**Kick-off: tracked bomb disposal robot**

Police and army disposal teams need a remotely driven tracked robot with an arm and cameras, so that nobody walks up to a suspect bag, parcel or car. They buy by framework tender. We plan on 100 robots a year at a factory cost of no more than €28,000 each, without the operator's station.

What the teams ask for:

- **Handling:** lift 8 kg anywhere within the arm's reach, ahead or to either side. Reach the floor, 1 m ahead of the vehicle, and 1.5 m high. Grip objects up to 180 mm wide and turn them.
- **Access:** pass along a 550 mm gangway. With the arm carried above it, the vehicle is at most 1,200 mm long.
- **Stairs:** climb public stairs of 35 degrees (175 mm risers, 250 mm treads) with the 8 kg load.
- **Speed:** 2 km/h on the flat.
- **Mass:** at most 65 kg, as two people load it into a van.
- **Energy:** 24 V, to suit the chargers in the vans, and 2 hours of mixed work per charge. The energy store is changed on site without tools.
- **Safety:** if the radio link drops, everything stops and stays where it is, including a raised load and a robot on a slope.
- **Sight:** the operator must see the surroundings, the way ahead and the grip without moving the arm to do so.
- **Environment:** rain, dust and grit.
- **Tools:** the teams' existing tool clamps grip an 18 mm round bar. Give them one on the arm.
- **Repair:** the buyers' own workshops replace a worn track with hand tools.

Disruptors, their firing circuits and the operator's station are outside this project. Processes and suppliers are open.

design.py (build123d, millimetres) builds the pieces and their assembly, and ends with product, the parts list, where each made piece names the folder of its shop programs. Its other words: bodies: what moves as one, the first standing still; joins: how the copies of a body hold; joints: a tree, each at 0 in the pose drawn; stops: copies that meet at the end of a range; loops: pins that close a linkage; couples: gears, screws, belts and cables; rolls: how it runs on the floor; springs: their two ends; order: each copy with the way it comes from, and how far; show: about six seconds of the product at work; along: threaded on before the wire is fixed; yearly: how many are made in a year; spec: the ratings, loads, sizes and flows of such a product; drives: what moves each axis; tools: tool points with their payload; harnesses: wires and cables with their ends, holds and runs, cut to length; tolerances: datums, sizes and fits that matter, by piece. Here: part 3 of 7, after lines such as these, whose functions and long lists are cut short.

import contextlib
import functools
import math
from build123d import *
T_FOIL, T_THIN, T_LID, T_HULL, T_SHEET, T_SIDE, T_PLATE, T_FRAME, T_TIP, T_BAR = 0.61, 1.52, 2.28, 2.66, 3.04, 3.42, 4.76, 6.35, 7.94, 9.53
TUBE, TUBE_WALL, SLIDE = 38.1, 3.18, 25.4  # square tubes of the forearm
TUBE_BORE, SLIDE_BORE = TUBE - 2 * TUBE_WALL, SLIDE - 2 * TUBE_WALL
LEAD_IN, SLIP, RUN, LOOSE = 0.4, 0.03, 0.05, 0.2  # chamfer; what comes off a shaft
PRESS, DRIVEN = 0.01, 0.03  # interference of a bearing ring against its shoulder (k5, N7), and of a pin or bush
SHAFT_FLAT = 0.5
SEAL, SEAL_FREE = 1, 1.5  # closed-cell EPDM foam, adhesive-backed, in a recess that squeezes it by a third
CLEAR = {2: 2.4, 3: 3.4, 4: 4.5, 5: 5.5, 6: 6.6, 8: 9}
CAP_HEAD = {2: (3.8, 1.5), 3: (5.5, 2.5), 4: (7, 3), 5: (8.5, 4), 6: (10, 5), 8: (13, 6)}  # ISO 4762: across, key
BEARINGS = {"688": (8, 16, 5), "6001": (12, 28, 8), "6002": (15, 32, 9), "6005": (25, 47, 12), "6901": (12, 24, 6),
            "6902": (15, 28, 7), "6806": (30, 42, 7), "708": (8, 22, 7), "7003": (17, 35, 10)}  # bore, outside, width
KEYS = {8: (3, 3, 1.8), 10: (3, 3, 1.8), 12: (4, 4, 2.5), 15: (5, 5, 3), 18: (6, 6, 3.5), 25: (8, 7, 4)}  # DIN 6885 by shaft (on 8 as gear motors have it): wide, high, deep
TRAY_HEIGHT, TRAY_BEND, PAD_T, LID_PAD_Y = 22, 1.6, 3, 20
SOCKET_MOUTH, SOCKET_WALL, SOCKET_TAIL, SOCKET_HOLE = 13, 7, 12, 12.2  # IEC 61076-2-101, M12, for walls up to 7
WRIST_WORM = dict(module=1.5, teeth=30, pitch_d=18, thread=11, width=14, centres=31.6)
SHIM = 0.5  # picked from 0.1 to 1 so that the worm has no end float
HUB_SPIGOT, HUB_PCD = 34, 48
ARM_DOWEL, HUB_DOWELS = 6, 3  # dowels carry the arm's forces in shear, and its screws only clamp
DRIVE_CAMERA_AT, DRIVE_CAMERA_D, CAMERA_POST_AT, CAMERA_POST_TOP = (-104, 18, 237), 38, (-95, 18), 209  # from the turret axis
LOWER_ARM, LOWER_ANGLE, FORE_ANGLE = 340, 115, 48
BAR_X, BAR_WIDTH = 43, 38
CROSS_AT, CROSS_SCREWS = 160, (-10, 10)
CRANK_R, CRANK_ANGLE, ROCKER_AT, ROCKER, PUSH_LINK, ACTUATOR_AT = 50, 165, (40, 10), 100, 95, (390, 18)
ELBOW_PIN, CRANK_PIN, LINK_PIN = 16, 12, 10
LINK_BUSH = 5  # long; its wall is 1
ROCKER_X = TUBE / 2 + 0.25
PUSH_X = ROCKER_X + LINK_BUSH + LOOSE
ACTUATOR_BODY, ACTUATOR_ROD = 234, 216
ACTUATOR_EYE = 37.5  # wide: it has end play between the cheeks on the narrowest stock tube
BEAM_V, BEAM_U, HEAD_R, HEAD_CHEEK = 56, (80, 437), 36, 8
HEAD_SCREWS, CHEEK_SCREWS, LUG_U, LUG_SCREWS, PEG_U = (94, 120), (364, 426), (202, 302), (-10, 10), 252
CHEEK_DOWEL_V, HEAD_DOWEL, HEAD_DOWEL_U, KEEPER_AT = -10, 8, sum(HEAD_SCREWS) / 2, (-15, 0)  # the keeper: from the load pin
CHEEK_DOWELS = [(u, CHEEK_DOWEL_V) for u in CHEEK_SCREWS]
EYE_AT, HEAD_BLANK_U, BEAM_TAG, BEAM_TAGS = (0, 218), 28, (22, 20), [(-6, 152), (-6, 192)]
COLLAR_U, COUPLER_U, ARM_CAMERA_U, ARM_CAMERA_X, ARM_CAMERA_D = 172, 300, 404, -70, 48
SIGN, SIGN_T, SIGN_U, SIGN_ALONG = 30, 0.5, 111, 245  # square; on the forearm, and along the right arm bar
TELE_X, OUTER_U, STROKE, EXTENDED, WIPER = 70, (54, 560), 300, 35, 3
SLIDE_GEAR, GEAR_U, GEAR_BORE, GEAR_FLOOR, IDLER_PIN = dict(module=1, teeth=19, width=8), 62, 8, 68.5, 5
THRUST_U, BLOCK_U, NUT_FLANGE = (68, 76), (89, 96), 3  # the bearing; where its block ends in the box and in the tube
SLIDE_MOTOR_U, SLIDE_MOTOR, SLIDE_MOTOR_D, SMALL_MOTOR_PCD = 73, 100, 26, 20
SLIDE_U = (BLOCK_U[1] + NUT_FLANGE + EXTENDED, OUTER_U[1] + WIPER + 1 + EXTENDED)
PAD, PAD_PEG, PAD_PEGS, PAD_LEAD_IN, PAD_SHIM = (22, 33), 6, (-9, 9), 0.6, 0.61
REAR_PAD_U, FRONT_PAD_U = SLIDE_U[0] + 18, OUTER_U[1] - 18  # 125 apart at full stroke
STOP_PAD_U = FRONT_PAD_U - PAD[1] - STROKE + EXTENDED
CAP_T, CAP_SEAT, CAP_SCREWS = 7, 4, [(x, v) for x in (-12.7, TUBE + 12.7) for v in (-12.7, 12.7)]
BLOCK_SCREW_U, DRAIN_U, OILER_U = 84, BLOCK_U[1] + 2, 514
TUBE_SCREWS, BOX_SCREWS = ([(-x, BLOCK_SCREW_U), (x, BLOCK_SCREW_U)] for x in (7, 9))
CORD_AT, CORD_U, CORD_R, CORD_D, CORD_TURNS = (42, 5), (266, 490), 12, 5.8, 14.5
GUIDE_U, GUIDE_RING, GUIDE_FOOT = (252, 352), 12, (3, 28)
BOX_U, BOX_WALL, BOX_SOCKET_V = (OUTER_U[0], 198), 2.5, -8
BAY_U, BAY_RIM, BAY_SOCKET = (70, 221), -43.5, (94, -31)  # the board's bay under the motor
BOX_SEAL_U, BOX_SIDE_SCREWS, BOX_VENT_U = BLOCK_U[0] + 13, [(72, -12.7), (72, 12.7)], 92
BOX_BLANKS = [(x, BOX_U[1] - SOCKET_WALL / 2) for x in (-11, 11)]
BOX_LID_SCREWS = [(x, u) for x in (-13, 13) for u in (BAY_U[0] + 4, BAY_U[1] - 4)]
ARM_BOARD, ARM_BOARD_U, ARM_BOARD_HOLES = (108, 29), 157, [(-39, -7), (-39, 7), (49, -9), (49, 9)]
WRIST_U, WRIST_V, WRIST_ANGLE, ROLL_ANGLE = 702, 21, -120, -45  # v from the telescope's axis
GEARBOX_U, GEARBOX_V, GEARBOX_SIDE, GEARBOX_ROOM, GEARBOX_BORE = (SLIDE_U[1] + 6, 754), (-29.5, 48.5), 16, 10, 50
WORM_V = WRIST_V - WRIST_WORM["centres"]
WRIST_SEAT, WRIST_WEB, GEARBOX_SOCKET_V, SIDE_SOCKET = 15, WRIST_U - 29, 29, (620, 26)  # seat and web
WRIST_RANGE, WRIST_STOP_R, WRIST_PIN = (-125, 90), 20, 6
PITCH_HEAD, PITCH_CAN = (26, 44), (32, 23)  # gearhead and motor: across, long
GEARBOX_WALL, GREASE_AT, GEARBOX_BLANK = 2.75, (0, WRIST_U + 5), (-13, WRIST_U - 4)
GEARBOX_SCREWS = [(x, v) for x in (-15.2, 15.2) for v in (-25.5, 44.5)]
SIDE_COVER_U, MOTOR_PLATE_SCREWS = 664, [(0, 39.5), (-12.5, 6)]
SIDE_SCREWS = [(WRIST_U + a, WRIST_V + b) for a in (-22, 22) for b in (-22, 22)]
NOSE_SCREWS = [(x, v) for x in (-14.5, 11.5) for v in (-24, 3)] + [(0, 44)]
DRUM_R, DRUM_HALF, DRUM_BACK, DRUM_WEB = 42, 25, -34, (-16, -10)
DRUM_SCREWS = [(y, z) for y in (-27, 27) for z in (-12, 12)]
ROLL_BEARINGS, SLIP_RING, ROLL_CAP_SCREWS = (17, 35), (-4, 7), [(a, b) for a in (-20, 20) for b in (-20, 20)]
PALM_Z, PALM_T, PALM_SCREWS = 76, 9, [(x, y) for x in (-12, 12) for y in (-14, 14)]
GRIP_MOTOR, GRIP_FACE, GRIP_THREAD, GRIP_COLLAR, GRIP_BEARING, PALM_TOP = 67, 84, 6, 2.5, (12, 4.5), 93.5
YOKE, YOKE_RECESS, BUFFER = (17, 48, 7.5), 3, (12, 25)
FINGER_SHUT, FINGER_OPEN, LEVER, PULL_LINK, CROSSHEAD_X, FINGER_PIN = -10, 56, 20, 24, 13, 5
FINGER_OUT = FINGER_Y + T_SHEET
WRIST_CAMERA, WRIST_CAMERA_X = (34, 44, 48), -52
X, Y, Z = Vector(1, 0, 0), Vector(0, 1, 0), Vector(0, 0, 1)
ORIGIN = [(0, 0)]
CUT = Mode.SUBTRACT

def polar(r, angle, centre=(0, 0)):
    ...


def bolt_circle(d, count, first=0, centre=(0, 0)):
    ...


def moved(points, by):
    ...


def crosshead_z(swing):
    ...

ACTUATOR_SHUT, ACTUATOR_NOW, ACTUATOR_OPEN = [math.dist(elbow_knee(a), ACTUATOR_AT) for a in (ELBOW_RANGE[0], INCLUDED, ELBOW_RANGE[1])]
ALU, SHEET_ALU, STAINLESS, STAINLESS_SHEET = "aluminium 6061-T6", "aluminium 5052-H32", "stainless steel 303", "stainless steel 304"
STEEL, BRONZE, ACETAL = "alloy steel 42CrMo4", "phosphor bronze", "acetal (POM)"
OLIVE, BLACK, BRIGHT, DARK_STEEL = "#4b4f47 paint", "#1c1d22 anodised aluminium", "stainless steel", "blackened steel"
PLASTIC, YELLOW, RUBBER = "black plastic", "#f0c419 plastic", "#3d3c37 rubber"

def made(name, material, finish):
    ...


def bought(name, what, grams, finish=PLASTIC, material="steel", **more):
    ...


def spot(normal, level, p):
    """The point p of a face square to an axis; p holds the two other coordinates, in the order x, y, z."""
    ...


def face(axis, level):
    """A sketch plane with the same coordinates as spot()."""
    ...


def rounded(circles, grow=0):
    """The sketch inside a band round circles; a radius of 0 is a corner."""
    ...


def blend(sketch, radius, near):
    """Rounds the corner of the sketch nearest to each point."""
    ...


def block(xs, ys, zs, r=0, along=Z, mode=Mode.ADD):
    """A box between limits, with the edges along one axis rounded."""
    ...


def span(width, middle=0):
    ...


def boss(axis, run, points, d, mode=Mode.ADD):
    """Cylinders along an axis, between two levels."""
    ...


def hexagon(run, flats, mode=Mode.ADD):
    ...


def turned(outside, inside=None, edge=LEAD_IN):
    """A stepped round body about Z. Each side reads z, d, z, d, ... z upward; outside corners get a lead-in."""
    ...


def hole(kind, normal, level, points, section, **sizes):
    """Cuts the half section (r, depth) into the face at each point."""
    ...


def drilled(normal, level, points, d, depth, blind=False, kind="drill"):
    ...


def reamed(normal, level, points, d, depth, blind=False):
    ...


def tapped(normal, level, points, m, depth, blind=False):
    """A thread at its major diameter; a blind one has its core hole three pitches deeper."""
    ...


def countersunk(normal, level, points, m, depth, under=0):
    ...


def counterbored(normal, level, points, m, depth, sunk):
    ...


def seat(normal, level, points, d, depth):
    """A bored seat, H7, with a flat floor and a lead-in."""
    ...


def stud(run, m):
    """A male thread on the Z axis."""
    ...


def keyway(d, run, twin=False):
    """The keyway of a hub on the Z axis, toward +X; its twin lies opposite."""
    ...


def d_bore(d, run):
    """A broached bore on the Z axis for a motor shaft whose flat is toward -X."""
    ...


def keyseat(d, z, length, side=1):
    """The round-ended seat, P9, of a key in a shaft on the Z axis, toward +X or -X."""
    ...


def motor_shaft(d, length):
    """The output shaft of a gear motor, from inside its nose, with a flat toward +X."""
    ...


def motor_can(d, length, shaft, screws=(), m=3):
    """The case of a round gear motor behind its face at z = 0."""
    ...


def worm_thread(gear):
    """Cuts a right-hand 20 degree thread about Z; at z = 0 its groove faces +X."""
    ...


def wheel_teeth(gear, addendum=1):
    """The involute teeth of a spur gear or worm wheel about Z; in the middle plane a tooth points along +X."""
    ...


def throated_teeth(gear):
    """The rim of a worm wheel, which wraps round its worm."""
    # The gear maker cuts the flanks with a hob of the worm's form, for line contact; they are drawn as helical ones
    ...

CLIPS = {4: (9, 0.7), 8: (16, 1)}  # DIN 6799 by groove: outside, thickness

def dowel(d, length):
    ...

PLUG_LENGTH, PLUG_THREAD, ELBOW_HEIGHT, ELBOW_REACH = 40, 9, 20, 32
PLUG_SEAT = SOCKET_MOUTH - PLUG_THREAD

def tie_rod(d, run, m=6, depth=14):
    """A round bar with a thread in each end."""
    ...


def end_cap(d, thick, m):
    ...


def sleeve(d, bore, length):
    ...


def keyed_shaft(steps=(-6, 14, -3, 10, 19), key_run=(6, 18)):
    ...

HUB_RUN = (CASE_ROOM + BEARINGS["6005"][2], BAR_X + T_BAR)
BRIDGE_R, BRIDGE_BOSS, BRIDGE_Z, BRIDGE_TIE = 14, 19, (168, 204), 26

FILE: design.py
@made("Cable bridge", ACETAL, PLASTIC)
def make_cable_bridge():  # the arm's cables are tied to its blade
    with BuildPart() as p:
        with BuildSketch(Plane.XY.offset(BRIDGE_Z[0])) as outline:
            add(rounded([(0, 0, BRIDGE_R), (8 - BRIDGE_BOSS, 0, 8)]))
            with Locations((BRIDGE_R, 0)):
                Rectangle(4, BRIDGE_TIE + 8, align=(Align.MAX, Align.MIN))
            blend(outline, 8, [(BRIDGE_R - 4, 10)])
        extrude(amount=BRIDGE_Z[1] - BRIDGE_Z[0])
        boss(Z, BRIDGE_Z, ORIGIN, 18 + LOOSE, CUT)
        tapped(-X, -BRIDGE_BOSS, [(0, sum(BRIDGE_Z) / 2)], 4, 11)
    return p.part


HOLDER_POST = (CAMERA_POST_AT[0] - DRIVE_CAMERA_AT[0], CAMERA_POST_TOP - DRIVE_CAMERA_AT[2])


@made("Drive camera holder", ALU, BLACK)
def make_drive_camera_holder():
    top = 25
    with BuildPart() as p:
        block(span(46), span(20), (HOLDER_POST[1], top), 4, Y)
        boss(Y, span(20), ORIGIN, DRIVE_CAMERA_D + LOOSE, CUT)
        counterbored(Z, top, [(HOLDER_POST[0], 0)], 6, top - HOLDER_POST[1], top - HOLDER_POST[1] - 3)
        tapped(Z, top, ORIGIN, 4, 8)
    return p.part


def bullet_camera(d, back, front):
    """A round camera looking along +Z, with a domed back and a recessed window."""
    with BuildSketch(Plane.XZ) as half:
        Polygon((0, back), (d / 2, back), (d / 2, front), (d / 2 - 2, front), (d / 2 - 2, front - 4), (0, front - 4), align=None)
        blend(half, d / 2 - 9, [(d / 2, back)])
    revolve(half.sketch, Axis.Z)


@bought("Drive camera", "sealed bullet camera 12 V 1.5 W with M12 socket", 110, "black paint", "aluminium")
def make_drive_camera():
    with BuildPart() as p:
        bullet_camera(DRIVE_CAMERA_D, -24, 24)
        stud((-34, -24), 12)
    return p.part


# ================================================================ lower and upper arm
CRANK_ON_BAR = polar(CRANK_R, CRANK_ANGLE, (LOWER_ARM, 0))


@made("Arm bar", ALU, OLIVE)
def make_arm_bar():
    with BuildPart() as p:
        with BuildSketch():
            add(rounded([(0, 0, 33), (90, 0, BAR_WIDTH / 2)]))
            add(rounded([(90, 0, BAR_WIDTH / 2), (LOWER_ARM - 110, 0, BAR_WIDTH / 2)]))
            add(rounded([(LOWER_ARM - 110, 0, BAR_WIDTH / 2), (LOWER_ARM, 0, 26)]))
        extrude(amount=T_BAR)
        drilled(Z, T_BAR, ORIGIN, HUB_SPIGOT + 2, T_BAR)
        drilled(Z, T_BAR, bolt_circle(HUB_PCD, 6, 30) + [(CROSS_AT + a, 0) for a in CROSS_SCREWS], CLEAR[6], T_BAR)
        reamed(Z, T_BAR, bolt_circle(HUB_PCD, HUB_DOWELS), ARM_DOWEL, T_BAR)
        reamed(Z, T_BAR, [(LOWER_ARM, 0)], ELBOW_PIN, T_BAR)
        reamed(Z, T_BAR, [CRANK_ON_BAR], CRANK_PIN, T_BAR)
    return p.part


@made("Cross block", ALU, OLIVE)
def make_cross_block():
    with BuildPart() as p:
        block(span(2 * BAR_X), span(36), span(18))
        boss(Z, span(18), ORIGIN, 20, CUT)
        for s in (-1, 1):
            tapped(X * s, s * BAR_X, [(a, 0) for a in CROSS_SCREWS], 6, 13, blind=True)
    return p.part


@made("Elbow pin", STEEL, "nickel")
def make_elbow_pin():  # 16 f7
    with BuildPart() as p:
        tie_rod(ELBOW_PIN - SLIP, span(2 * HUB_RUN[1]))
    return p.part


@made("Elbow cap", ALU, OLIVE)
def make_elbow_cap():
    return end_cap(48, 5, 6)


@made("Elbow bush", BRONZE, "bronze")
def make_elbow_bush():  # pressing closes its bore by 0.04
    with BuildPart() as p:
        turned((-HEAD_CHEEK, 20 + 2 * DRIVEN, 0, 28, 2), (-HEAD_CHEEK, ELBOW_PIN + 0.06, 2))
    return p.part


@made("Elbow spacer", ALU, BLACK)
def make_elbow_spacer():
    return sleeve(30, ELBOW_PIN + LOOSE, BAR_X - TUBE / 2 - 2.1)


@made("Crank pin", STEEL, "nickel")
def make_crank_pin():
    with BuildPart() as p:
        turned((-HUB_RUN[1], CRANK_PIN - RUN, LOOSE - PUSH_X, 16, PUSH_X - LOOSE, CRANK_PIN - RUN, HUB_RUN[1]))
    return p.part


@made("Crank sleeve", ACETAL, PLASTIC)
def make_crank_sleeve():
    return sleeve(18, CRANK_PIN, BAR_X - PUSH_X - T_PLATE - LOOSE)


def link(length, r, thick, pins):
    with BuildPart() as p:
        with BuildSketch():
            add(rounded([(0, 0, r), (length, 0, r)]))
        extrude(amount=thick)
        for x, d in zip((0, length), pins):
            reamed(Z, thick, [(x, 0)], d, thick)
    return p.part


@made("Rocker", "aluminium 7075-T6", BLACK)
def make_rocker():
    return link(ROCKER, 12, T_PLATE, (LINK_PIN + 2, LINK_PIN + 2))


@made("Push link", "aluminium 7075-T6", BLACK)
def make_push_link():
    return link(PUSH_LINK, 13, T_PLATE, (CRANK_PIN + 2, LINK_PIN + 2))


@bought("Link bush", "PTFE-lined bronze-backed plain bush 10 x 12 x 5", 1.3, "bronze", BRONZE)
def make_link_bush():
    return sleeve(LINK_PIN + 2 + RUN, LINK_PIN, LINK_BUSH)


@bought("Crank bush", "PTFE-lined bronze-backed plain bush 12 x 14 x 5", 1.5, "bronze", BRONZE)
def make_crank_bush():
    return sleeve(CRANK_PIN + 2 + RUN, CRANK_PIN, LINK_BUSH)


def clevis_pin(d, grip, groove):
    """A headed pin, head at +Z, with the groove for a DIN 6799 clip beyond its grip."""
    end = -grip / 2 - CLIPS[groove][1] - 0.1
    with BuildPart() as p:
        turned((end - 0.3 * d, d - RUN, end, groove, -grip / 2, d - RUN, grip / 2, 1.5 * d, grip / 2 + 0.3 * d), edge=0.35)
    return p.part


SHORT_GRIP, LONG_GRIP, FINGER_GRIP = 2 * (ROCKER_X + T_PLATE + LOOSE), 2 * (PUSH_X + T_PLATE + LOOSE), 2 * FINGER_OUT + LOOSE


@made("Short pin", STEEL, "nickel")
def make_short_pin():
    return clevis_pin(LINK_PIN, SHORT_GRIP, 8)


@made("Knee pin", STEEL, "nickel")
def make_knee_pin():
    return clevis_pin(LINK_PIN, LONG_GRIP, 8)


@made("Elbow head", ALU, OLIVE)
def make_elbow_head():
    low, top, heel = *span(TUBE, BEAM_V), 28
    with BuildPart() as p:
        with BuildSketch():
            add(rounded([(0, 0, HEAD_R), (*ROCKER_AT, 15), (BEAM_U[0], low, 0), (BEAM_U[0], top, 0), (heel - HEAD_R, top - heel, heel)]))
        extrude(amount=TUBE / 2, both=True)
        block((BEAM_U[0], HEAD_SCREWS[1] + 10), span(TUBE_BORE - LOOSE, BEAM_V), span(TUBE_BORE - LOOSE))
        block((-22, BEAM_U[0] - 8), (-HEAD_R, top - 14), span(TUBE - 2 * HEAD_CHEEK), 10, Y, CUT)  # hollow from below
        reamed(Z, TUBE / 2, ORIGIN, 20, TUBE)
        reamed(Z, TUBE / 2, [ROCKER_AT], LINK_PIN, TUBE)
        tapped(Z, (TUBE_BORE - LOOSE) / 2, [(u, BEAM_V) for u in HEAD_SCREWS], 6, TUBE_BORE - LOOSE)
        reamed(Z, (TUBE_BORE - LOOSE) / 2, [(HEAD_DOWEL_U, BEAM_V)], HEAD_DOWEL - DRIVEN, TUBE_BORE - LOOSE)
        tapped(Y, top, [(HEAD_BLANK_U, 0)], 3, 7, blind=True)  # a blanked thread for a tool's cable clip
    return p.part


def square_tube(size, run):
    block(span(size), run, span(size))
    block(span(size - 2 * TUBE_WALL), run, span(size - 2 * TUBE_WALL), mode=CUT)


COUPLER_SCREWS, HOLDER_SCREWS = [(-9, -16), (9, -16)], [(-9, 0), (9, 0)]
LUG_HOLES, BEAM_ACCESS = [(u + a, 0) for u in LUG_U for a in LUG_SCREWS], 11


@made("Upper beam", ALU, OLIVE)
def make_upper_beam():
    with BuildPart() as p:
        square_tube(TUBE, BEAM_U)
        drilled(X, TUBE / 2, [(u, 0) for u in (*HEAD_SCREWS, *CHEEK_SCREWS)], CLEAR[6], TUBE)
        reamed(X, TUBE / 2, [(HEAD_DOWEL_U, 0)], HEAD_DOWEL, TUBE)
        reamed(X, TUBE / 2, CHEEK_DOWELS, ARM_DOWEL, TUBE)
        for s, points in ((1, LUG_HOLES), (-1, [(PEG_U, 0)])):  # these screws go in through the other wall
            drilled(X * s, s * TUBE / 2, points, CLEAR[6], TUBE_WALL)
            drilled(X * -s, -s * TUBE / 2, points, BEAM_ACCESS, TUBE_WALL)
        drilled(Z, TUBE / 2, moved(HOLDER_SCREWS, (0, ARM_CAMERA_U)), CLEAR[5], TUBE_WALL)
        tapped(Z, TUBE / 2, moved(COUPLER_SCREWS, (0, COUPLER_U)), 3, TUBE_WALL)
        tapped(Z, TUBE / 2, [EYE_AT], 4, TUBE_WALL)
    return p.part


@made("Beam tag", SHEET_ALU, "aluminium")
def make_beam_tag():
    with BuildPart() as p:
        block(span(BEAM_TAG[0]), span(BEAM_TAG[1]), (0, T_FOIL), 2)
    return p.part


@bought("Warning sign", "self-adhesive warning sign 30 x 30, crushing of hands (ISO 7010 W024)", 0.5, YELLOW, "PC")
def make_warning_sign():  # the elbow's linkage is open
    with BuildPart() as p:
        block(span(SIGN), span(SIGN), (0, SIGN_T), 2)
    return p.part


@bought("Cable eye", "stainless eye screw M4 x 6, eye 9", 4, BRIGHT)
def make_cable_eye():  # leads a tool's cable
    with BuildPart() as p:
        turned((0, 9, 3))
        with Locations(Plane((0, 0, 8), z_dir=Y)):
            Torus(6, 1.5)
        stud((-6, 0), 4)
    return p.part


@made("Beam plug", ALU, OLIVE)
def make_beam_plug():
    size = TUBE_BORE - LOOSE
    with BuildPart() as p:
        block(span(size), (CHEEK_SCREWS[0] - 9, BEAM_U[1]), span(size))
        block(span(size - 5), (CHEEK_SCREWS[0] + 7, CHEEK_SCREWS[1] - 7), (-size / 2, 5), 5, mode=CUT)  # hollow from below
        tapped(X, size / 2, [(u, 0) for u in CHEEK_SCREWS], 6, size)
        reamed(X, size / 2, CHEEK_DOWELS, ARM_DOWEL - DRIVEN, size)
        tapped(Z, size / 2, moved(HOLDER_SCREWS, (0, ARM_CAMERA_U)), 5, size / 2 - 5)
    return p.part


@made("Beam cheek", SHEET_ALU, OLIVE)
def make_beam_cheek():
    with BuildPart() as p:
        block((CHEEK_SCREWS[0] - 12, BEAM_U[1]), (-11, BEAM_V + TUBE / 2), (0, T_PLATE), 5)
        drilled(Z, T_PLATE, [(u, BEAM_V) for u in CHEEK_SCREWS], CLEAR[6], T_PLATE)
        reamed(Z, T_PLATE, [ACTUATOR_AT], LINK_PIN, T_PLATE)
        reamed(Z, T_PLATE, moved(CHEEK_DOWELS, (0, BEAM_V)), ARM_DOWEL, T_PLATE)
        tapped(Z, T_PLATE, moved([KEEPER_AT], ACTUATOR_AT), 4, T_PLATE)
    return p.part


LOAD_HEAD, LOAD_HEAD_RUN, KEEPER_T = 18, (TUBE / 2 + T_PLATE, 34), 3.5


@bought("Load pin", "sealed load pin (strain-gauge load cell) 10 x 48, 8 kN each way, 1 %, with 5 V amplifier, keeper and M8 lead", 55, BRIGHT, "stainless steel 420")
def make_load_pin():  # the actuator's rear pin: it measures the elbow's moment, at rest as in motion
    with BuildPart() as p:
        add(clevis_pin(LINK_PIN, SHORT_GRIP, 8))
        boss(Z, LOAD_HEAD_RUN, ORIGIN, LOAD_HEAD)
        with BuildSketch(Plane.XY.offset(LOAD_HEAD_RUN[0])):
            add(rounded([(*KEEPER_AT, 5), (0, 0, 6)]))
        extrude(amount=KEEPER_T)
        drilled(-Z, LOAD_HEAD_RUN[0], [KEEPER_AT], CLEAR[4], KEEPER_T)
    return p.part


ACTUATOR = "linear actuator 24 V 75 W 5 kN, self-locking Tr12x3, stroke 156, with potentiometer, end switches and a through-wired M8 sensor socket"


@bought("Elbow actuator", ACTUATOR, 950, "black paint", "aluminium")
def make_elbow_actuator():
    with BuildPart() as p:
        boss(X, span(ACTUATOR_EYE), ORIGIN, 20)
        block(span(20), span(16), (0, 16))
        block(span(36), (-17, 49), (14, 44), 16)  # gear case
        boss(Z, (44, ACTUATOR_BODY), ORIGIN, 32)
        boss(Z, (44, 124), [(0, 32)], 31)  # motor
        boss(Z, (ACTUATOR_SHUT - ACTUATOR_ROD, ACTUATOR_BODY), ORIGIN, 22.1, CUT)
        boss(Z, (ACTUATOR_SHUT - ACTUATOR_ROD, ACTUATOR_OPEN - ACTUATOR_ROD + 12), ORIGIN, 26.1, CUT)
        boss(X, span(TUBE), ORIGIN, LINK_PIN, CUT)
    return p.part


@bought("Actuator rod", ACTUATOR, 260, BRIGHT)
def make_actuator_rod():
    with BuildPart() as p:
        turned((-ACTUATOR_ROD, 26, 12 - ACTUATOR_ROD, 22, -14, 16, 0))
        boss(X, span(TUBE), ORIGIN, 20)
        boss(X, span(TUBE), ORIGIN, LINK_PIN, CUT)
    return p.part


@made("Tool peg", ALU, BLACK)
def make_tool_peg():  # for the clamp of a tool
    with BuildPart() as p:
        turned((0, 18, 46))
        tapped(-Z, 0, ORIGIN, 6, 14, blind=True)
    return p.part


@made("Arm camera holder", ALU, BLACK)
def make_arm_camera_holder():
    ring, wide = ARM_CAMERA_D / 2 + 6, 16
    with BuildPart() as p:
        with BuildSketch(face(Y, -wide / 2)) as outline:
            with Locations((ARM_CAMERA_X, 0)):
                Circle(ring)
            Polygon((ARM_CAMERA_X, TUBE / 2), (TUBE / 2, TUBE / 2), (TUBE / 2, ring), (ARM_CAMERA_X, ring), align=None)
            blend(outline, 5, [(ARM_CAMERA_X + ring - 6, TUBE / 2)])
        extrude(amount=wide, dir=Y)
        boss(Y, span(wide), [(ARM_CAMERA_X, 0)], ARM_CAMERA_D + LOOSE, CUT)
        drilled(Z, ring, HOLDER_SCREWS, CLEAR[5], ring - TUBE / 2)
        tapped(Z, ring, [(ARM_CAMERA_X, 0)], 4, 8)
    return p.part


@bought("Arm camera", "sealed bullet camera 12 V 2 W with lead", 170, "black paint", "aluminium")
def make_arm_camera():
    with BuildPart() as p:
        bullet_camera(ARM_CAMERA_D, -32, 44)
        boss(Z, (-40, -32), ORIGIN, 9)
    return p.part


COUPLER_V, COUPLER_T = 16, 6


@made("Coupler bracket", ALU, BLACK)
def make_coupler_bracket():
    with BuildPart() as p:
        block(span(TUBE), (0, COUPLER_T), (0, COUPLER_V + 10))
        block(span(TUBE), (-22, 0), (0, 3))
        drilled(Z, 3, COUPLER_SCREWS, CLEAR[3], 3)
        tapped(Y, COUPLER_T, [(0, COUPLER_V)], 12, COUPLER_T)
    return p.part


@bought("Coupler", "M12 bulkhead feed-through, 4 ways", 20, "nickel", "brass")
def make_coupler():
    with BuildPart() as p:
        hexagon((0, 3), 15)
        stud((-COUPLER_T - SOCKET_MOUTH, 0), 12)
        stud((3, SOCKET_MOUTH), 12)
    return p.part


@made("Beam collar", "rubber EPDM", "black rubber")
def make_beam_collar():  # cushions the cables where they reach the beam
    with BuildPart() as p:
        block(span(TUBE + 8), span(TUBE + 8), (0, 12), 5)
        block(span(TUBE - 1), span(TUBE - 1), (0, 12), mode=CUT)
    return p.part


# ================================================================ telescope
PAD_SIDES = (Z, -Z, X, -X)


def peg_holes(size, normal, u):
    """The holes for the pegs of two opposite pads."""
    reamed(normal, size / 2, [(u + a, 0) if normal.X else (0, u + a) for a in PAD_PEGS], PAD_PEG, size)


@made("Outer tube", ALU, BLACK)
def make_outer_tube():
    with BuildPart() as p:
        square_tube(TUBE, OUTER_U)
        block((0, TUBE), (0, BLOCK_U[0] + 3.5), span(TUBE_BORE), 3.5, X, CUT)  # the thrust block reaches through to the motor
        for normal in (X, Z):
            peg_holes(TUBE, normal, FRONT_PAD_U)
        drilled(Z, TUBE / 2, TUBE_SCREWS, CLEAR[4], TUBE)
        drilled(-Z, -TUBE / 2, [(0, DRAIN_U)], 4, TUBE_WALL)  # drain and vent
        tapped(-X, -TUBE / 2, [(OILER_U, 0)], 3, TUBE_WALL)
    return p.part


@made("Wiper", "rubber NBR", "#d8dad4 rubber")
def make_wiper():  # its lip is drawn 0.25 into the slide
    with BuildPart() as p:
        block(span(TUBE + WIPER), span(TUBE + WIPER), span(2 * WIPER), 2)
        block(span(TUBE), span(TUBE), (-WIPER, 0), mode=CUT)
        block(span(SLIDE - 0.5), span(SLIDE - 0.5), (0, WIPER), mode=CUT)
    return p.part


@made("Telescope lug", ALU, BLACK)
def make_telescope_lug():
    with BuildPart() as p:
        block(span(36), span(22), (0, TELE_X - TUBE), 4)
        tapped(-Z, 0, [(a, 0) for a in LUG_SCREWS], 6, 15, blind=True)
    return p.part


SLIDE_SCREWS = (-26, -10)  # from the slide's front end


@made("Slide tube", ALU, BLACK)
def make_slide_tube():
    with BuildPart() as p:
        square_tube(SLIDE, SLIDE_U)
        for normal, u in ((X, REAR_PAD_U), (Z, REAR_PAD_U), (Z, STOP_PAD_U)):
            peg_holes(SLIDE, normal, u)
        for s in (-1, 1):
            countersunk(X * s, s * SLIDE / 2, [(SLIDE_U[1] + a, 0) for a in SLIDE_SCREWS], 4, TUBE_WALL)
            countersunk(X * s, s * SLIDE / 2, [(NUT_SCREW_U, 0)], 3, TUBE_WALL, NUT_SCREW_UNDER)
    return p.part


PAD_THICK = (TUBE_BORE - SLIDE) / 2 - PAD_SHIM - 0.06


@made("Slide pad", ACETAL, PLASTIC)
def make_slide_pad():
    with BuildPart() as p:
        block(span(PAD[0]), span(PAD[1]), (-PAD_THICK, 0), 2)
        chamfer(p.edges().group_by(Axis.Z)[0], PAD_LEAD_IN)
        boss(Z, (0, TUBE_WALL), [(0, a) for a in PAD_PEGS], PAD_PEG + 0.08)
    return p.part


@made("Pad shim", STAINLESS_SHEET, BRIGHT)
def make_pad_shim():  # picked from 0.3 to 0.91 to suit the welded tube and its slide, for 0.1 of play
    with BuildPart() as p:
        block(span(PAD[0]), span(PAD[1] - 1), (0, PAD_SHIM), 2)
        drilled(Z, PAD_SHIM, [(0, a) for a in PAD_PEGS], PAD_PEG + 0.3, PAD_SHIM)
    return p.part


LEAD_SCREW = "lead screw Tr12x3 x 376 with machined end and square bronze nut"
NUT_SCREW_U, NUT_SCREW_UNDER = SLIDE_U[0] + 42, 0.25
SLIDE_PLUG = SLIDE_BORE - 0.1  # nut and wrist spigot are milled to the measured bore of each lot of tube
GEAR_END = GEAR_U - SLIDE_GEAR["width"] / 2 + LOOSE


def gear_seat(end, shoulder, normal):
    """The flat and the end thread of a shaft that carries a slide gear."""
    block((-GEAR_BORE, SHAFT_FLAT - GEAR_BORE / 2), span(GEAR_BORE), sorted((end, shoulder)), mode=CUT)
    tapped(normal, end, ORIGIN, 4, 8, blind=True)


@bought("Lead screw", LEAD_SCREW, 270, "steel")
def make_lead_screw():
    with BuildPart() as p:
        turned((GEAR_END, GEAR_BORE, THRUST_U[0] + LOOSE, 12, THRUST_U[1], 15, THRUST_U[1] + 3, 11.9, GEAR_END + 376))
        gear_seat(GEAR_END, THRUST_U[0] + LOOSE, -Z)
    return p.part


GEAR_HUB, IDLER_HUB = (15, (0, THRUST_U[0] - GEAR_U)), (10, (OUTER_U[0] + LOOSE - GEAR_U, GEAR_FLOOR - LOOSE - GEAR_U))  # across, run


@made("Slide gear", STEEL, "steel")
def make_slide_gear():
    with BuildPart() as p:
        wheel_teeth(SLIDE_GEAR)
        boss(Z, GEAR_HUB[1], ORIGIN, GEAR_HUB[0])
        d_bore(GEAR_BORE, (-SLIDE_GEAR["width"] / 2, GEAR_HUB[1][1]))
    return p.part


@made("Idler gear", BRONZE, "bronze")
def make_idler_gear():
    with BuildPart() as p:
        wheel_teeth(SLIDE_GEAR)
        boss(Z, IDLER_HUB[1], ORIGIN, IDLER_HUB[0])
        boss(Z, IDLER_HUB[1], ORIGIN, IDLER_PIN + SLIP, CUT)
    return p.part


@bought("Idler pin", "hardened dowel pin ISO 8734 5 x 24", 4, "steel")
def make_idler_pin():
    return dowel(IDLER_PIN, 24)


@bought("Lead nut", LEAD_SCREW, 70, "bronze", BRONZE)
def make_lead_nut():
    with BuildPart() as p:
        block(span(SLIDE_PLUG), span(SLIDE_PLUG), (0, 48), 1)
        block(span(SLIDE - 1), span(SLIDE - 1), (-NUT_FLANGE, 0), 6)
        boss(Z, (-NUT_FLANGE, 48), ORIGIN, 12, CUT)
        for s in (-1, 1):
            tapped(X * s, s * SLIDE_PLUG / 2, [(0, NUT_SCREW_U - SLIDE_U[0])], 3, 4)
    return p.part


SLIDE_MOTOR_SCREWS = bolt_circle(SMALL_MOTOR_PCD, 4, 45)

@made("Thrust block", ALU, "aluminium")
def make_thrust_block():  # carries screw, idler and motor; with its sealed bearing it shuts the tube off from the arm box
    size, back, beside = TUBE_BORE - LOOSE, OUTER_U[0], (TUBE, 0)
    r, deep = BEARINGS["6001"][1] / 2, THRUST_U[1] - GEAR_FLOOR
    with BuildPart() as p:
        block((-size / 2, TUBE + size / 2), (back, BLOCK_U[0]), span(size))
        block(span(size), BLOCK_U, span(size))
        block((0, TUBE + 12), (back, GEAR_FLOOR), span(24), 5, Y, CUT)
        boss(Y, (back, GEAR_FLOOR), ORIGIN, BEARINGS["6001"][1] + LOOSE, CUT)
        hole("bore", -Y, GEAR_FLOOR, ORIGIN, [(r, 0), (r, deep), (0, deep)], d=2 * r, depth=deep, blind=True)
        boss(Y, (THRUST_U[1], BLOCK_U[1]), ORIGIN, 22, CUT)
        boss(Y, (SLIDE_MOTOR_U, BLOCK_U[0]), [beside], SLIDE_MOTOR_D + 0.1, CUT)
        drilled(-Y, GEAR_FLOOR, [beside], GEAR_BORE + 1, SLIDE_MOTOR_U - GEAR_FLOOR)
        countersunk(-Y, GEAR_FLOOR, moved(SLIDE_MOTOR_SCREWS, beside), 3, SLIDE_MOTOR_U - GEAR_FLOOR)
        reamed(-Y, GEAR_FLOOR, [(TUBE / 2, 0)], IDLER_PIN - DRIVEN, BLOCK_U[0] - GEAR_FLOOR)
        tapped(-Y, back, CAP_SCREWS, 3, 9, blind=True)
        tapped(Z, size / 2, TUBE_SCREWS + moved(BOX_SCREWS, beside), 4, 10)
        tapped(-Z, -size / 2, TUBE_SCREWS, 4, 10)
        tapped(X, TUBE + size / 2, BOX_SIDE_SCREWS, 3, 5.5, blind=True)
    return p.part


SLIDE_DRIVE = "coreless gear motor 24 V 40 W, 26 x 100, planetary 35:1, with encoder"


@bought("Slide motor", SLIDE_DRIVE, 290, "steel")
def make_slide_motor():  # gearhead 34, motor 57 and encoder 9 long
    with BuildPart() as p:
        motor_can(SLIDE_MOTOR_D, SLIDE_MOTOR, GEAR_BORE, SLIDE_MOTOR_SCREWS)
    return p.part


@bought("Slide motor shaft", SLIDE_DRIVE, 7, "steel")
def make_slide_motor_shaft():
    with BuildPart() as p:
        turned((-6, GEAR_BORE, SLIDE_MOTOR_U - GEAR_END))
        gear_seat(SLIDE_MOTOR_U - GEAR_END, SLIDE_MOTOR_U - THRUST_U[0], Z)
    return p.part


CAP_PAD = span(TUBE + TUBE_BORE - LOOSE, TUBE / 2), span(TUBE_BORE - LOOSE)


@made("Cap gasket", "foam", "black foam")
def make_cap_gasket():  # over the ends of tube and arm box
    with BuildPart() as p:
        block((-TUBE / 2, 1.5 * TUBE), span(TUBE), (0, SEAL_FREE), 2)
        block(*CAP_PAD, (0, SEAL_FREE), mode=CUT)
    return p.part


@made("Telescope cap", ALU, BLACK)
def make_telescope_cap():
    back = OUTER_U[0] - CAP_T
    with BuildPart() as p:
        block((-TUBE / 2, 1.5 * TUBE), (back, OUTER_U[0] - SEAL), span(TUBE), 2, Y)
        block(CAP_PAD[0], (back, OUTER_U[0]), CAP_PAD[1], 2, Y)  # bears on the thrust block, inside the gasket
        with BuildSketch(face(Y, OUTER_U[0])):  # a collar, open toward the idler, holds the screw's bearing
            Circle((BEARINGS["6001"][1] - LOOSE) / 2)
            Circle(11.5, mode=CUT)
            with Locations((9 + TUBE / 2, 0)):
                Rectangle(TUBE, TUBE, mode=CUT)
        extrude(amount=THRUST_U[0] - OUTER_U[0], dir=Y)
        for x, v in CAP_SCREWS:  # the screws' heads lie in the notched corners
            block(span(19, x + math.copysign(6, x)), (back, OUTER_U[0] - CAP_SEAT), span(19, v + math.copysign(6, v)), 3.5, Y, CUT)
        drilled(-Y, OUTER_U[0] - CAP_SEAT, CAP_SCREWS, CLEAR[3], CAP_SEAT)
    return p.part


@made("Arm box", ALU, BLACK)
def make_arm_box():
    inside = span(TUBE - 2 * BOX_WALL)
    with BuildPart() as p:
        block(span(TUBE), BOX_U, span(TUBE))
        block(span(TUBE), BAY_U, (BAY_RIM, -TUBE / 2))
        for front, roof in ((BOX_U[1], TUBE_BORE / 2), (BAY_U[1], -TUBE / 2 - BOX_WALL)):
            block(inside, (BAY_U[0] + SOCKET_WALL, front - SOCKET_WALL), (BAY_RIM, roof), 7.5, mode=CUT)
        block((-TUBE, (TUBE_BORE - LOOSE) / 2), (0, BLOCK_U[0] + 5), span(TUBE_BORE), 5, X, CUT)  # it slides onto the thrust block
        block((-TUBE, SEAL - TUBE / 2), (0, BOX_SEAL_U), (-TUBE / 2, TUBE), 5, X, CUT)  # for the gasket against the tube
        drilled(X, TUBE / 2, BOX_SIDE_SCREWS, CLEAR[3], TUBE_WALL + LOOSE / 2)
        drilled(Z, TUBE / 2, BOX_SCREWS, CLEAR[4], TUBE_WALL)
        tapped(Z, TUBE / 2, BOX_BLANKS, 3, 6, blind=True)  # blanked threads for an accessory
        tapped(-Z, BAY_RIM, BOX_LID_SCREWS, 3, 6, blind=True)
        drilled(-X, -TUBE / 2, [BAY_SOCKET], SOCKET_HOLE, BOX_WALL)
        drilled(Y, BOX_U[1], [(0, BOX_SOCKET_V)], SOCKET_HOLE, SOCKET_WALL)
    return p.part


@made("Box gasket", "foam", "black foam")
def make_box_gasket():  # round the opening between tube and arm box; its ends meet the cap's gasket
    with BuildPart() as p:
        block((0, BOX_SEAL_U), span(TUBE), (0, SEAL_FREE), 5)
        block((0, BLOCK_U[0] + 5), span(TUBE_BORE), (0, SEAL_FREE), 5, mode=CUT)
        block((0, BOX_U[0]), span(TUBE), (0, SEAL_FREE), mode=CUT)
    return p.part


@made("Bay gasket", "foam", "black foam")
def make_bay_gasket():
    with BuildPart() as p:
        block(span(TUBE), BAY_U, (0, SEAL_FREE), 1)
        block(span(TUBE - 10), (BAY_U[0] + 9, BAY_U[1] - 9), (0, SEAL_FREE), 3, mode=CUT)
        drilled(Z, SEAL_FREE, BOX_LID_SCREWS, CLEAR[3], SEAL_FREE)
    return p.part


@made("Arm box lid", SHEET_ALU, BLACK)
def make_arm_box_lid():  # its gasket bows it by 0.06
    with BuildPart() as p:
        block(span(TUBE), BAY_U, (0, T_PLATE), 1)
        countersunk(-Z, 0, BOX_LID_SCREWS + [(x, ARM_BOARD_U - u) for u, x in ARM_BOARD_HOLES], 3, T_PLATE)
        tapped(-Z, 0, [(0, BOX_VENT_U)], 12, T_PLATE)
    return p.part


@made("Cord guide", ACETAL, PLASTIC)
def make_cord_guide():
    with BuildPart() as p:
        with BuildSketch(face(Y, 0)):
            add(rounded([(TUBE / 2, 14, 0), (TUBE / 2, -14, 0), (*CORD_AT, 22)]))
        extrude(amount=GUIDE_RING, dir=Y)
        block((TUBE / 2, TUBE / 2 + GUIDE_FOOT[0]), (-GUIDE_FOOT[1], 0), span(28))
        boss(Y, (0, GUIDE_RING), [CORD_AT], 37, CUT)
    return p.part


@bought("Guide strap", "cable tie 4.8 x 200", 1, material="PA6", flexible=True)
def make_guide_strap():
    around = [(TUBE / 2 + GUIDE_FOOT[0], s * 14, 0) for s in (-1, 1)] + [(a * TUBE / 2, b * TUBE / 2, 0) for a, b in ((1, 1), (-1, 1), (-1, -1), (1, -1))]
    with BuildPart() as p:
        with BuildSketch(face(Y, 0)):
            add(rounded(around, 1.3))
            add(rounded(around), mode=CUT)
        extrude(amount=4.8, dir=Y)
        block((-TUBE / 2 - 5, -TUBE / 2 - 1), (-1.5, 6.3), (6, 13))
    return p.part


def cord_path():
    """From the plug on the arm box, through the coil, to the plug on the wrist gearbox."""
    reach, length = PLUG_SEAT + PLUG_LENGTH, CORD_U[1] - CORD_U[0]
    start, end = Vector(TUBE, BOX_U[1] + reach, BOX_SOCKET_V), Vector(0, GEARBOX_U[0] - SOCKET_WALL - reach, GEARBOX_SOCKET_V)
    coil = Edge.make_helix(length / CORD_TURNS, length, CORD_R).moved(Location(Plane(spot(Y, CORD_U[0], CORD_AT), x_dir=-Z, z_dir=Y)))
    return Wire([Edge.make_spline([start, coil @ 0], [Y, coil % 0]), coil, Edge.make_spline([coil @ 1, end], [coil % 1 * 30, Y * 80], parameters=[0, 1], scale=False)])


@bought("Coiled cord", "retractile PUR spiral cable 14x0.14, one core screened, coil 30 across, for 17-way M12 plugs", 75, "#c9ccc4 plastic", "TPU")
def make_coiled_cord():
    path = cord_path()
    with BuildPart() as p:
        with BuildSketch(Plane(path @ 0, z_dir=path % 0)):
            Circle(CORD_D / 2)
        sweep(path=path)
    return p.part


# ================================================================ wrist
PITCH_MOTOR_SCREWS = bolt_circle(SMALL_MOTOR_PCD, 4, 45)
WRIST_STOP_LEAD = math.degrees(math.asin((WRIST_PIN + CAP_HEAD[5][0]) / 2 / WRIST_STOP_R))
WRIST_STOPS = [polar(WRIST_STOP_R, 180 + angle + s * WRIST_STOP_LEAD, (WRIST_U, WRIST_V)) for angle, s in zip(WRIST_RANGE, (-1, 1))]
WRIST_PIN_X = TELE_X - TUBE / 2 - WRIST_PIN / 2 - 0.5


@made("Gearbox back", ALU, BLACK)
def make_gearbox_back():
    size, thick = SLIDE_PLUG, GEARBOX_U[0] - SLIDE_U[1]
    with BuildPart() as p:
        block(span(TUBE), (SLIDE_U[1], GEARBOX_U[0]), GEARBOX_V)
        block(span(size), (SLIDE_U[1] - 34, SLIDE_U[1]), span(size), 1, Y)
        tapped(X, size / 2, [(SLIDE_U[1] + a, 0) for a in SLIDE_SCREWS], 4, size)
        countersunk(-Y, SLIDE_U[1], GEARBOX_SCREWS, 3, thick)
        drilled(Y, GEARBOX_U[0], [(0, GEARBOX_SOCKET_V)], SOCKET_HOLE, thick)
    return p.part


@made("Wrist gearbox", ALU, BLACK)
def make_wrist_gearbox():
    axis, worm = [(WRIST_U, WRIST_V)], [(0, WORM_V)]
    floor, wide, corner = WRIST_U - WRIST_SEAT - BEARINGS["708"][2], TUBE / 2 - GEARBOX_WALL, 9.6
    roof, narrow = GEARBOX_V[1] - 4, PITCH_HEAD[0] / 2 + 0.5
    with BuildPart() as p:
        block(span(TUBE), GEARBOX_U, GEARBOX_V)
        block((GEARBOX_SIDE, TUBE), (SIDE_COVER_U, GEARBOX_U[1]), GEARBOX_V, mode=CUT)
        boss(X, (-GEARBOX_ROOM, GEARBOX_SIDE), axis, GEARBOX_BORE, CUT)
        seat(X, -GEARBOX_ROOM, axis, *BEARINGS["6902"][1:])
        boss(X, span(TUBE), axis, 24, CUT)
        seat(Y, GEARBOX_U[1], worm, BEARINGS["708"][1], GEARBOX_U[1] - floor)
        boss(Y, (WRIST_WEB, floor), worm, 19, CUT)
        block((-wide, narrow), (GEARBOX_U[0], WRIST_WEB + T_SHEET), (WORM_V - narrow, roof), corner, Y, CUT)  # gearhead and wires
        with BuildSketch(face(Y, GEARBOX_U[0])):  # motor
            add(rounded([(0, WORM_V, wide), (wide - corner, roof - corner, corner), (corner - wide, roof - corner, corner)]))
        extrude(amount=SIDE_COVER_U - 3 - GEARBOX_U[0], dir=Y, mode=CUT)
        block((-16, 13), (WRIST_U + GEARBOX_BORE / 2 + 2, GEARBOX_U[1]), (6, 40), corner, Y, CUT)  # saves weight
        tapped(-Y, WRIST_WEB + T_SHEET, MOTOR_PLATE_SCREWS, 3, 6, blind=True)
        tapped(-Y, GEARBOX_U[0], GEARBOX_SCREWS, 3, 8, blind=True)
        tapped(Y, GEARBOX_U[1], NOSE_SCREWS, 3, 8, blind=True)
        tapped(X, GEARBOX_SIDE, SIDE_SCREWS, 3, 6, blind=True)
        tapped(-X, -TUBE / 2, WRIST_STOPS, 5, TUBE / 2 - GEARBOX_ROOM)
        drilled(-X, -TUBE / 2, [SIDE_SOCKET], SOCKET_HOLE, GEARBOX_WALL)
        tapped(Z, GEARBOX_V[1], [GREASE_AT], 5, 5)
        tapped(Z, GEARBOX_V[1], [GEARBOX_BLANK], 3, 6, blind=True)  # a blanked thread for an accessory
    return p.part


@bought("Grease plug", "screw plug M5 x 2.5", 1, BRIGHT)
def make_grease_plug():
    with BuildPart() as p:
        turned((0, 9, 2.5))
        stud((-2.5, 0), 5)
        hexagon((0.5, 2.5), 3, CUT)
    return p.part


@made("Gearbox cover", ALU, BLACK)
def make_gearbox_cover():
    axis = [(WRIST_U, WRIST_V)]
    with BuildPart() as p:
        block((GEARBOX_SIDE, TUBE / 2), (SIDE_COVER_U + LOOSE, GEARBOX_U[1]), GEARBOX_V)
        boss(X, (GEARBOX_ROOM + 1.5, GEARBOX_SIDE), axis, GEARBOX_BORE - 0.1)
        seat(-X, GEARBOX_ROOM + 1.5, axis, BEARINGS["6902"][1], BEARINGS["6902"][2] - 1.5)
        boss(X, span(TUBE), axis, 24, CUT)
        drilled(X, TUBE / 2, SIDE_SCREWS, CLEAR[3], TUBE / 2 - GEARBOX_SIDE)
    return p.part


@made("Gearbox nose", ALU, BLACK)
def make_gearbox_nose():
    ring = WRIST_U + WRIST_SEAT + BEARINGS["708"][2] + SHIM
    with BuildPart() as p:
        block(span(TUBE), (GEARBOX_U[1], GEARBOX_U[1] + 4), GEARBOX_V)
        boss(Y, (ring, GEARBOX_U[1]), [(0, WORM_V)], BEARINGS["708"][1] - LOOSE)
        boss(Y, (ring, GEARBOX_U[1]), [(0, WORM_V)], 17.5, CUT)
        countersunk(Y, GEARBOX_U[1] + 4, NOSE_SCREWS, 3, 4)
    return p.part


@bought("Wrist shim", "shim ring DIN 988 16 x 22 x 0.5", 0.7, "steel")
def make_wrist_shim():
    return sleeve(BEARINGS["708"][1] - LOOSE, 16, SHIM)


@bought("Wrist worm", "worm shaft of a matched set 30:1, module 1.5, 16MnCr5, case-hardened and ground, motor bore 5", 52, "steel")
def make_wrist_worm():
    bore, _, width = BEARINGS["708"]
    end, tip, half = WRIST_SEAT + width, WRIST_WORM["pitch_d"] + 2 * WRIST_WORM["module"], WRIST_WORM["thread"]
    with BuildPart() as p:
        turned((-end, bore, -WRIST_SEAT, 11, -half, tip, half, 11, WRIST_SEAT, bore, end))  # j5: it is screwed into its rear bearing
        d_bore(5, (end - 15, end))
        worm_thread(WRIST_WORM)
    return p.part


WRIST_HUB = 23


@bought("Wrist wheel", "throated worm wheel of a matched set 30:1, module 1.5, spun-cast CuSn12Ni, bore 15 with keyway", 160, "bronze", BRONZE)
def make_wrist_wheel():
    with BuildPart() as p:
        throated_teeth(WRIST_WORM)
        for s in (-1, 1):
            boss(Z, span(6, s * WRIST_WORM["width"] / 2), ORIGIN, 34, CUT)
        boss(Z, span(2 * GEARBOX_ROOM), ORIGIN, WRIST_HUB)
        boss(Z, span(2 * GEARBOX_ROOM), ORIGIN, 15 + SLIP, CUT)
        keyway(15, span(2 * GEARBOX_ROOM))
    return p.part


WRIST_FLANGE, WRIST_CLIP, WRIST_KEY = 6, (20, 225), 18


@made("Wrist shaft", "aluminium 7075-T6", BLACK)
def make_wrist_shaft():
    ring = GEARBOX_ROOM + BEARINGS["6902"][2]
    with BuildPart() as p:
        turned((DRUM_HALF, 74, DRUM_HALF + WRIST_FLANGE, 22, TELE_X - ring, 15, TELE_X + ring - 0.5))
        countersunk(Z, DRUM_HALF + WRIST_FLANGE, DRUM_SCREWS, 5, WRIST_FLANGE)
        tapped(Z, DRUM_HALF + WRIST_FLANGE, [polar(*WRIST_CLIP)], 3, WRIST_FLANGE)
        tapped(Z, TELE_X + ring - 0.5, ORIGIN, 5, 10, blind=True)
        reamed(-Y, -11, [(0, WRIST_PIN_X)], WRIST_PIN - DRIVEN, 22)
        keyseat(15, TELE_X, WRIST_KEY + KEYS[15][0] + LOOSE)
    return p.part


@bought("Wrist stop pin", "hardened dowel pin ISO 8734 6 x 32", 7, "steel")
def make_wrist_stop_pin():
    return dowel(WRIST_PIN, 32)


PITCH_DRIVE = "flat brushless gear motor 24 V 20 W with built-in driver and pulse output, planetary 86:1"


@made("Pitch motor plate", SHEET_ALU, "aluminium")
def make_pitch_motor_plate():
    with BuildPart() as p:
        with BuildSketch():
            add(rounded([(-3, WORM_V - 3, 10), (3, WORM_V - 3, 10), (*MOTOR_PLATE_SCREWS[0], 4.5), (*MOTOR_PLATE_SCREWS[1], 3.5)]))
        extrude(amount=T_SHEET)
        drilled(Z, T_SHEET, [(0, WORM_V)], 6, T_SHEET)
        countersunk(-Z, 0, moved(PITCH_MOTOR_SCREWS, (0, WORM_V)), 3, T_SHEET)
        drilled(Z, T_SHEET, MOTOR_PLATE_SCREWS, CLEAR[3], T_SHEET)
    return p.part


@bought("Pitch motor", PITCH_DRIVE, 210, "steel")
def make_pitch_motor():
    back = -PITCH_HEAD[1] - PITCH_CAN[1]
    with BuildPart() as p:
        turned((back, PITCH_CAN[0], -PITCH_HEAD[1], PITCH_HEAD[0], 0), (back, 0, -6, 5.1, 0))
        tapped(Z, 0, PITCH_MOTOR_SCREWS, 3, 6, blind=True)
    return p.part


@bought("Pitch motor shaft", PITCH_DRIVE, 4, "steel")
def make_pitch_motor_shaft():
    return motor_shaft(5, 20)


ROLL_MOTOR_SCREWS, SLIP_Z = bolt_circle(28, 4, 45), sum(SLIP_RING) / 2


@made("Wrist drum", ALU, BLACK)
def make_wrist_drum():
    with BuildPart() as p:
        with BuildSketch(Plane.YZ) as outline:
            Circle(DRUM_R - 1)
            Rectangle(2 * DRUM_HALF, DRUM_R, align=(Align.CENTER, Align.MIN))
            blend(outline, 10, [(s * DRUM_HALF, DRUM_R - 10) for s in (-1, 1)])
            with Locations((0, DRUM_BACK)):
                Rectangle(2 * DRUM_R, DRUM_R, align=(Align.CENTER, Align.MAX), mode=CUT)
        extrude(amount=DRUM_HALF, both=True)
        boss(Z, (DRUM_BACK, DRUM_WEB[0]), ORIGIN, 42.5, CUT)
        boss(Z, (DRUM_WEB[1], DRUM_R), ORIGIN, 38, CUT)
        seat(Z, DRUM_R, ORIGIN, BEARINGS["6806"][1], DRUM_R - ROLL_BEARINGS[0])
        drilled(-Z, DRUM_WEB[0], ORIGIN, 12, DRUM_WEB[1] - DRUM_WEB[0])
        drilled(-Z, DRUM_WEB[0], ROLL_MOTOR_SCREWS, CLEAR[4], DRUM_WEB[1] - DRUM_WEB[0])
        tapped(Z, DRUM_R, ROLL_CAP_SCREWS, 3, 8, blind=True)
        tapped(X, DRUM_HALF, DRUM_SCREWS, 5, 12, blind=True)
        tapped(-X, -DRUM_HALF, DRUM_SCREWS[:2], 5, 12, blind=True)
        boss(Z, (ROLL_BEARINGS[0] - 2.5, ROLL_BEARINGS[0]), ORIGIN, 39.8, CUT)  # clears the circlip's lugs
        boss(Z, (SLIP_RING[0], ROLL_BEARINGS[0]), [(-15.9, 0)], 10, CUT)  # the slip ring's lead slides down this groove to its hole
        drilled(-X, -DRUM_HALF, [(0, SLIP_Z)], 5, 7)
        drilled(X, DRUM_HALF, [(s * 30, 0) for s in (-1, 1)], 13, 42, blind=True)  # save weight
        tapped(X, DRUM_HALF, [(0, SLIP_Z)], 4, 7)
    return p.part


ROLL_DRIVE, ROLL_MOTOR = "sealed flat brushed gear motor 24 V 20 W, planetary 375:1, with spring brake 24 V 0.05 N m", 52


@bought("Roll motor", ROLL_DRIVE, 330, "black paint")
def make_roll_motor():
    with BuildPart() as p:
        boss(Z, (-ROLL_MOTOR, 0), ORIGIN, 42)
        fillet(p.edges().sort_by(Axis.Z)[0], 8)
        boss(Z, (-6, 0), ORIGIN, 8.1, CUT)
        boss(Z, (-6, SLIP - 3), ORIGIN, 12.1, CUT)
        tapped(Z, 0, ROLL_MOTOR_SCREWS, 4, 8, blind=True)
    return p.part


@bought("Roll motor shaft", ROLL_DRIVE, 10, "steel")
def make_roll_motor_shaft():
    return keyed_shaft((-6, 12, -3, 8, 25), (9.5, 24.5))


@made("Roll spindle", "aluminium 7075-T6", BLACK)
def make_roll_spindle():
    groove, back, neck, floor = ROLL_BEARINGS[0], DRUM_WEB[1] + 3, SLIP_RING[1] + 0.5, SLIP_RING[1] + 3.5
    with BuildPart() as p:
        turned((back, 15, neck, 30 - SLIP, groove - 1.6, 28.6, groove, 30 + PRESS, DRUM_R, 33, DRUM_R + 6, 46, PALM_Z), (back, 0, floor, 23, DRUM_R + 10, 28, PALM_Z))
        reamed(-Z, back, ORIGIN, 8, floor + 1 - back)
        keyway(8, (back, floor + 1))
        drilled(-Z, neck, [(0, 9.7)], 3.5, floor - neck)  # the grip motor's leads
        tapped(Z, PALM_Z, PALM_SCREWS, 4, 9, blind=True)
    return p.part


@made("Roll spacer", ALU, "aluminium")
def make_roll_spacer():
    return sleeve(41.9, 38, ROLL_BEARINGS[1] - ROLL_BEARINGS[0] - BEARINGS["6806"][2])


@made("Roll cap", SHEET_ALU, BLACK)
def make_roll_cap():
    with BuildPart() as p:
        block(span(2 * DRUM_HALF), span(2 * DRUM_HALF), (0, T_SHEET), 3)
        drilled(Z, T_SHEET, ORIGIN, 36, T_SHEET)
        drilled(Z, T_SHEET, ROLL_CAP_SCREWS, CLEAR[3], T_SHEET)
    return p.part


@bought("Circlip", "circlip DIN 471 30 x 1.5", 3, DARK_STEEL, "spring steel", flexible=True)
def make_circlip():
    lugs = [polar(16.8, angle) for angle in (-13, 13)]
    with BuildPart() as p:
        boss(Z, (0, 1.5), [(-0.7, 0)], 34.2)
        block((0, 20), span(6), (0, 1.5), mode=CUT)
        boss(Z, (0, 1.5), lugs, 5.1)
        boss(Z, (0, 1.5), ORIGIN, 28.6, CUT)
        boss(Z, (0, 1.5), lugs, 2, CUT)
    return p.part


SLIP_UNIT = "through-bore slip ring 15 x 38 x 11, 2 ways 2 A"


@bought("Slip ring stator", SLIP_UNIT, 14, material="PA6")
def make_slip_ring_stator():
    return sleeve(37.9, 24.1, SLIP_RING[1] - SLIP_RING[0])


@bought("Slip ring rotor", SLIP_UNIT, 8, material="PA6")
def make_slip_ring_rotor():
    return sleeve(24, 15 + RUN, SLIP_RING[1] - SLIP_RING[0])


WRIST_CAMERA_AT, WRIST_CAMERA_SCREWS = (-14, -6), [(8, -12), (8, 12)]


@made("Wrist camera bracket", ALU, BLACK)
def make_wrist_camera_bracket():
    reach = -DRUM_HALF - WRIST_CAMERA_X
    with BuildPart() as p:
        block((WRIST_CAMERA_X, -DRUM_HALF), span(14, DRUM_SCREWS[0][0]), span(38), 4, X)
        block((WRIST_CAMERA_X, WRIST_CAMERA_X + 4), (-34, 0), (-24, 19), 4, X)
        counterbored(-X, WRIST_CAMERA_X, DRUM_SCREWS[:2], 5, reach, 6)
        drilled(-X, WRIST_CAMERA_X, moved(WRIST_CAMERA_SCREWS, WRIST_CAMERA_AT), CLEAR[3], 4)
    return p.part


@bought("Wrist camera", "sealed box camera 12 V 3 W with two lamps", 95, OLIVE, "aluminium")
def make_wrist_camera():
    wide, high, long = WRIST_CAMERA
    with BuildPart() as p:
        block((-wide, 0), span(high), span(long), 3)
        boss(Z, (long / 2 - 2, long / 2), [(-wide / 2, 7)], 18, CUT)
        boss(Z, (long / 2 - 1, long / 2), [(-wide / 2 + a, -13) for a in (-8, 8)], 9, CUT)
        tapped(X, 0, WRIST_CAMERA_SCREWS, 3, 6, blind=True)
    return p.part


# ================================================================ gripper
GRIP_DRIVE = "coreless gear motor 24 V 14 W, 22 x 67, planetary 83:1, with collared M6 spindle"
THRUST_BEARING = "thrust ball bearing F6-12M, 6 x 12 x 4.5"
NEEDLE_BEARING = "needle thrust bearing AX 6 14 with thick plate CP 2 6 14, 6 x 14 x 4.3"
NEEDLE_CAGE, NEEDLE_PLATE, NEEDLE_BOSS = (14, 2.3), (13.4, 2), 16  # across, thick; the boss round them on the palm
NEEDLE_SEAT = GRIP_FACE + GRIP_COLLAR + NEEDLE_PLATE[1] + NEEDLE_CAGE[1]
GRIP_MOTOR_SCREWS, GRIP_SCREW, GRIP_SCREW_SUNK = bolt_circle(19, 2, 90), 2, 1
YOKE_Z = crosshead_z(FINGER_OPEN) + 6 + PAD_T
STOP_COLLAR, STOP_COLLAR_Z = (10, 6), YOKE_Z + YOKE[2] - YOKE_RECESS + GRIP_BEARING[1]


@bought("Grip motor", GRIP_DRIVE, 130, "steel")
def make_grip_motor():  # gearhead 33 and motor 34 long
    with BuildPart() as p:
        motor_can(22, GRIP_MOTOR, GRIP_THREAD, GRIP_MOTOR_SCREWS, GRIP_SCREW)
    return p.part


@bought("Grip spindle", GRIP_DRIVE, 16, BRIGHT)
def make_grip_spindle():
    end = STOP_COLLAR_Z + STOP_COLLAR[1] - GRIP_FACE
    with BuildPart() as p:
        turned((-6, GRIP_THREAD, 0.5, 11, GRIP_COLLAR, GRIP_THREAD, PALM_TOP - GRIP_FACE), edge=0)
        stud((PALM_TOP - GRIP_FACE, end + 1), GRIP_THREAD)
        drilled(Y, GRIP_THREAD / 2, [(0, end - STOP_COLLAR[1] / 2)], 2, GRIP_THREAD)
    return p.part


@bought("Needle bearing cage", NEEDLE_BEARING, 1.4, "steel")
def make_needle_bearing_cage():  # with the needles and its thin plate; it takes the pull of the gripping spindle off the gearhead
    return sleeve(NEEDLE_CAGE[0], GRIP_THREAD + LOOSE, NEEDLE_CAGE[1])


@bought("Needle bearing plate", NEEDLE_BEARING, 1.8, "steel")
def make_needle_bearing_plate():
    return sleeve(NEEDLE_PLATE[0], GRIP_THREAD, NEEDLE_PLATE[1])


@bought("Thrust bearing seat", THRUST_BEARING, 0.8, "steel")
def make_thrust_bearing_seat():
    return sleeve(GRIP_BEARING[0], GRIP_THREAD + LOOSE, 1.3)


@bought("Thrust bearing race", THRUST_BEARING, 1.4, "steel")
def make_thrust_bearing_race():  # with the balls; it takes the spindle's push off the gearhead
    return sleeve(GRIP_BEARING[0] - LOOSE, GRIP_THREAD, GRIP_BEARING[1] - 1.3)


@made("Stop collar", STAINLESS, BRIGHT)
def make_stop_collar():  # screwed onto the spindle against the yoke's thrust bearing, and pinned
    d, long = STOP_COLLAR
    with BuildPart() as p:
        turned((0, d, long))
        tapped(Z, long, ORIGIN, GRIP_THREAD, long)
        drilled(Y, d / 2, [(0, long / 2)], 2, d)
    return p.part


@bought("Collar pin", "spring pin ISO 8752 2 x 10", 0.2, DARK_STEEL, "spring steel")
def make_collar_pin():
    return sleeve(2, 1.2, STOP_COLLAR[0])
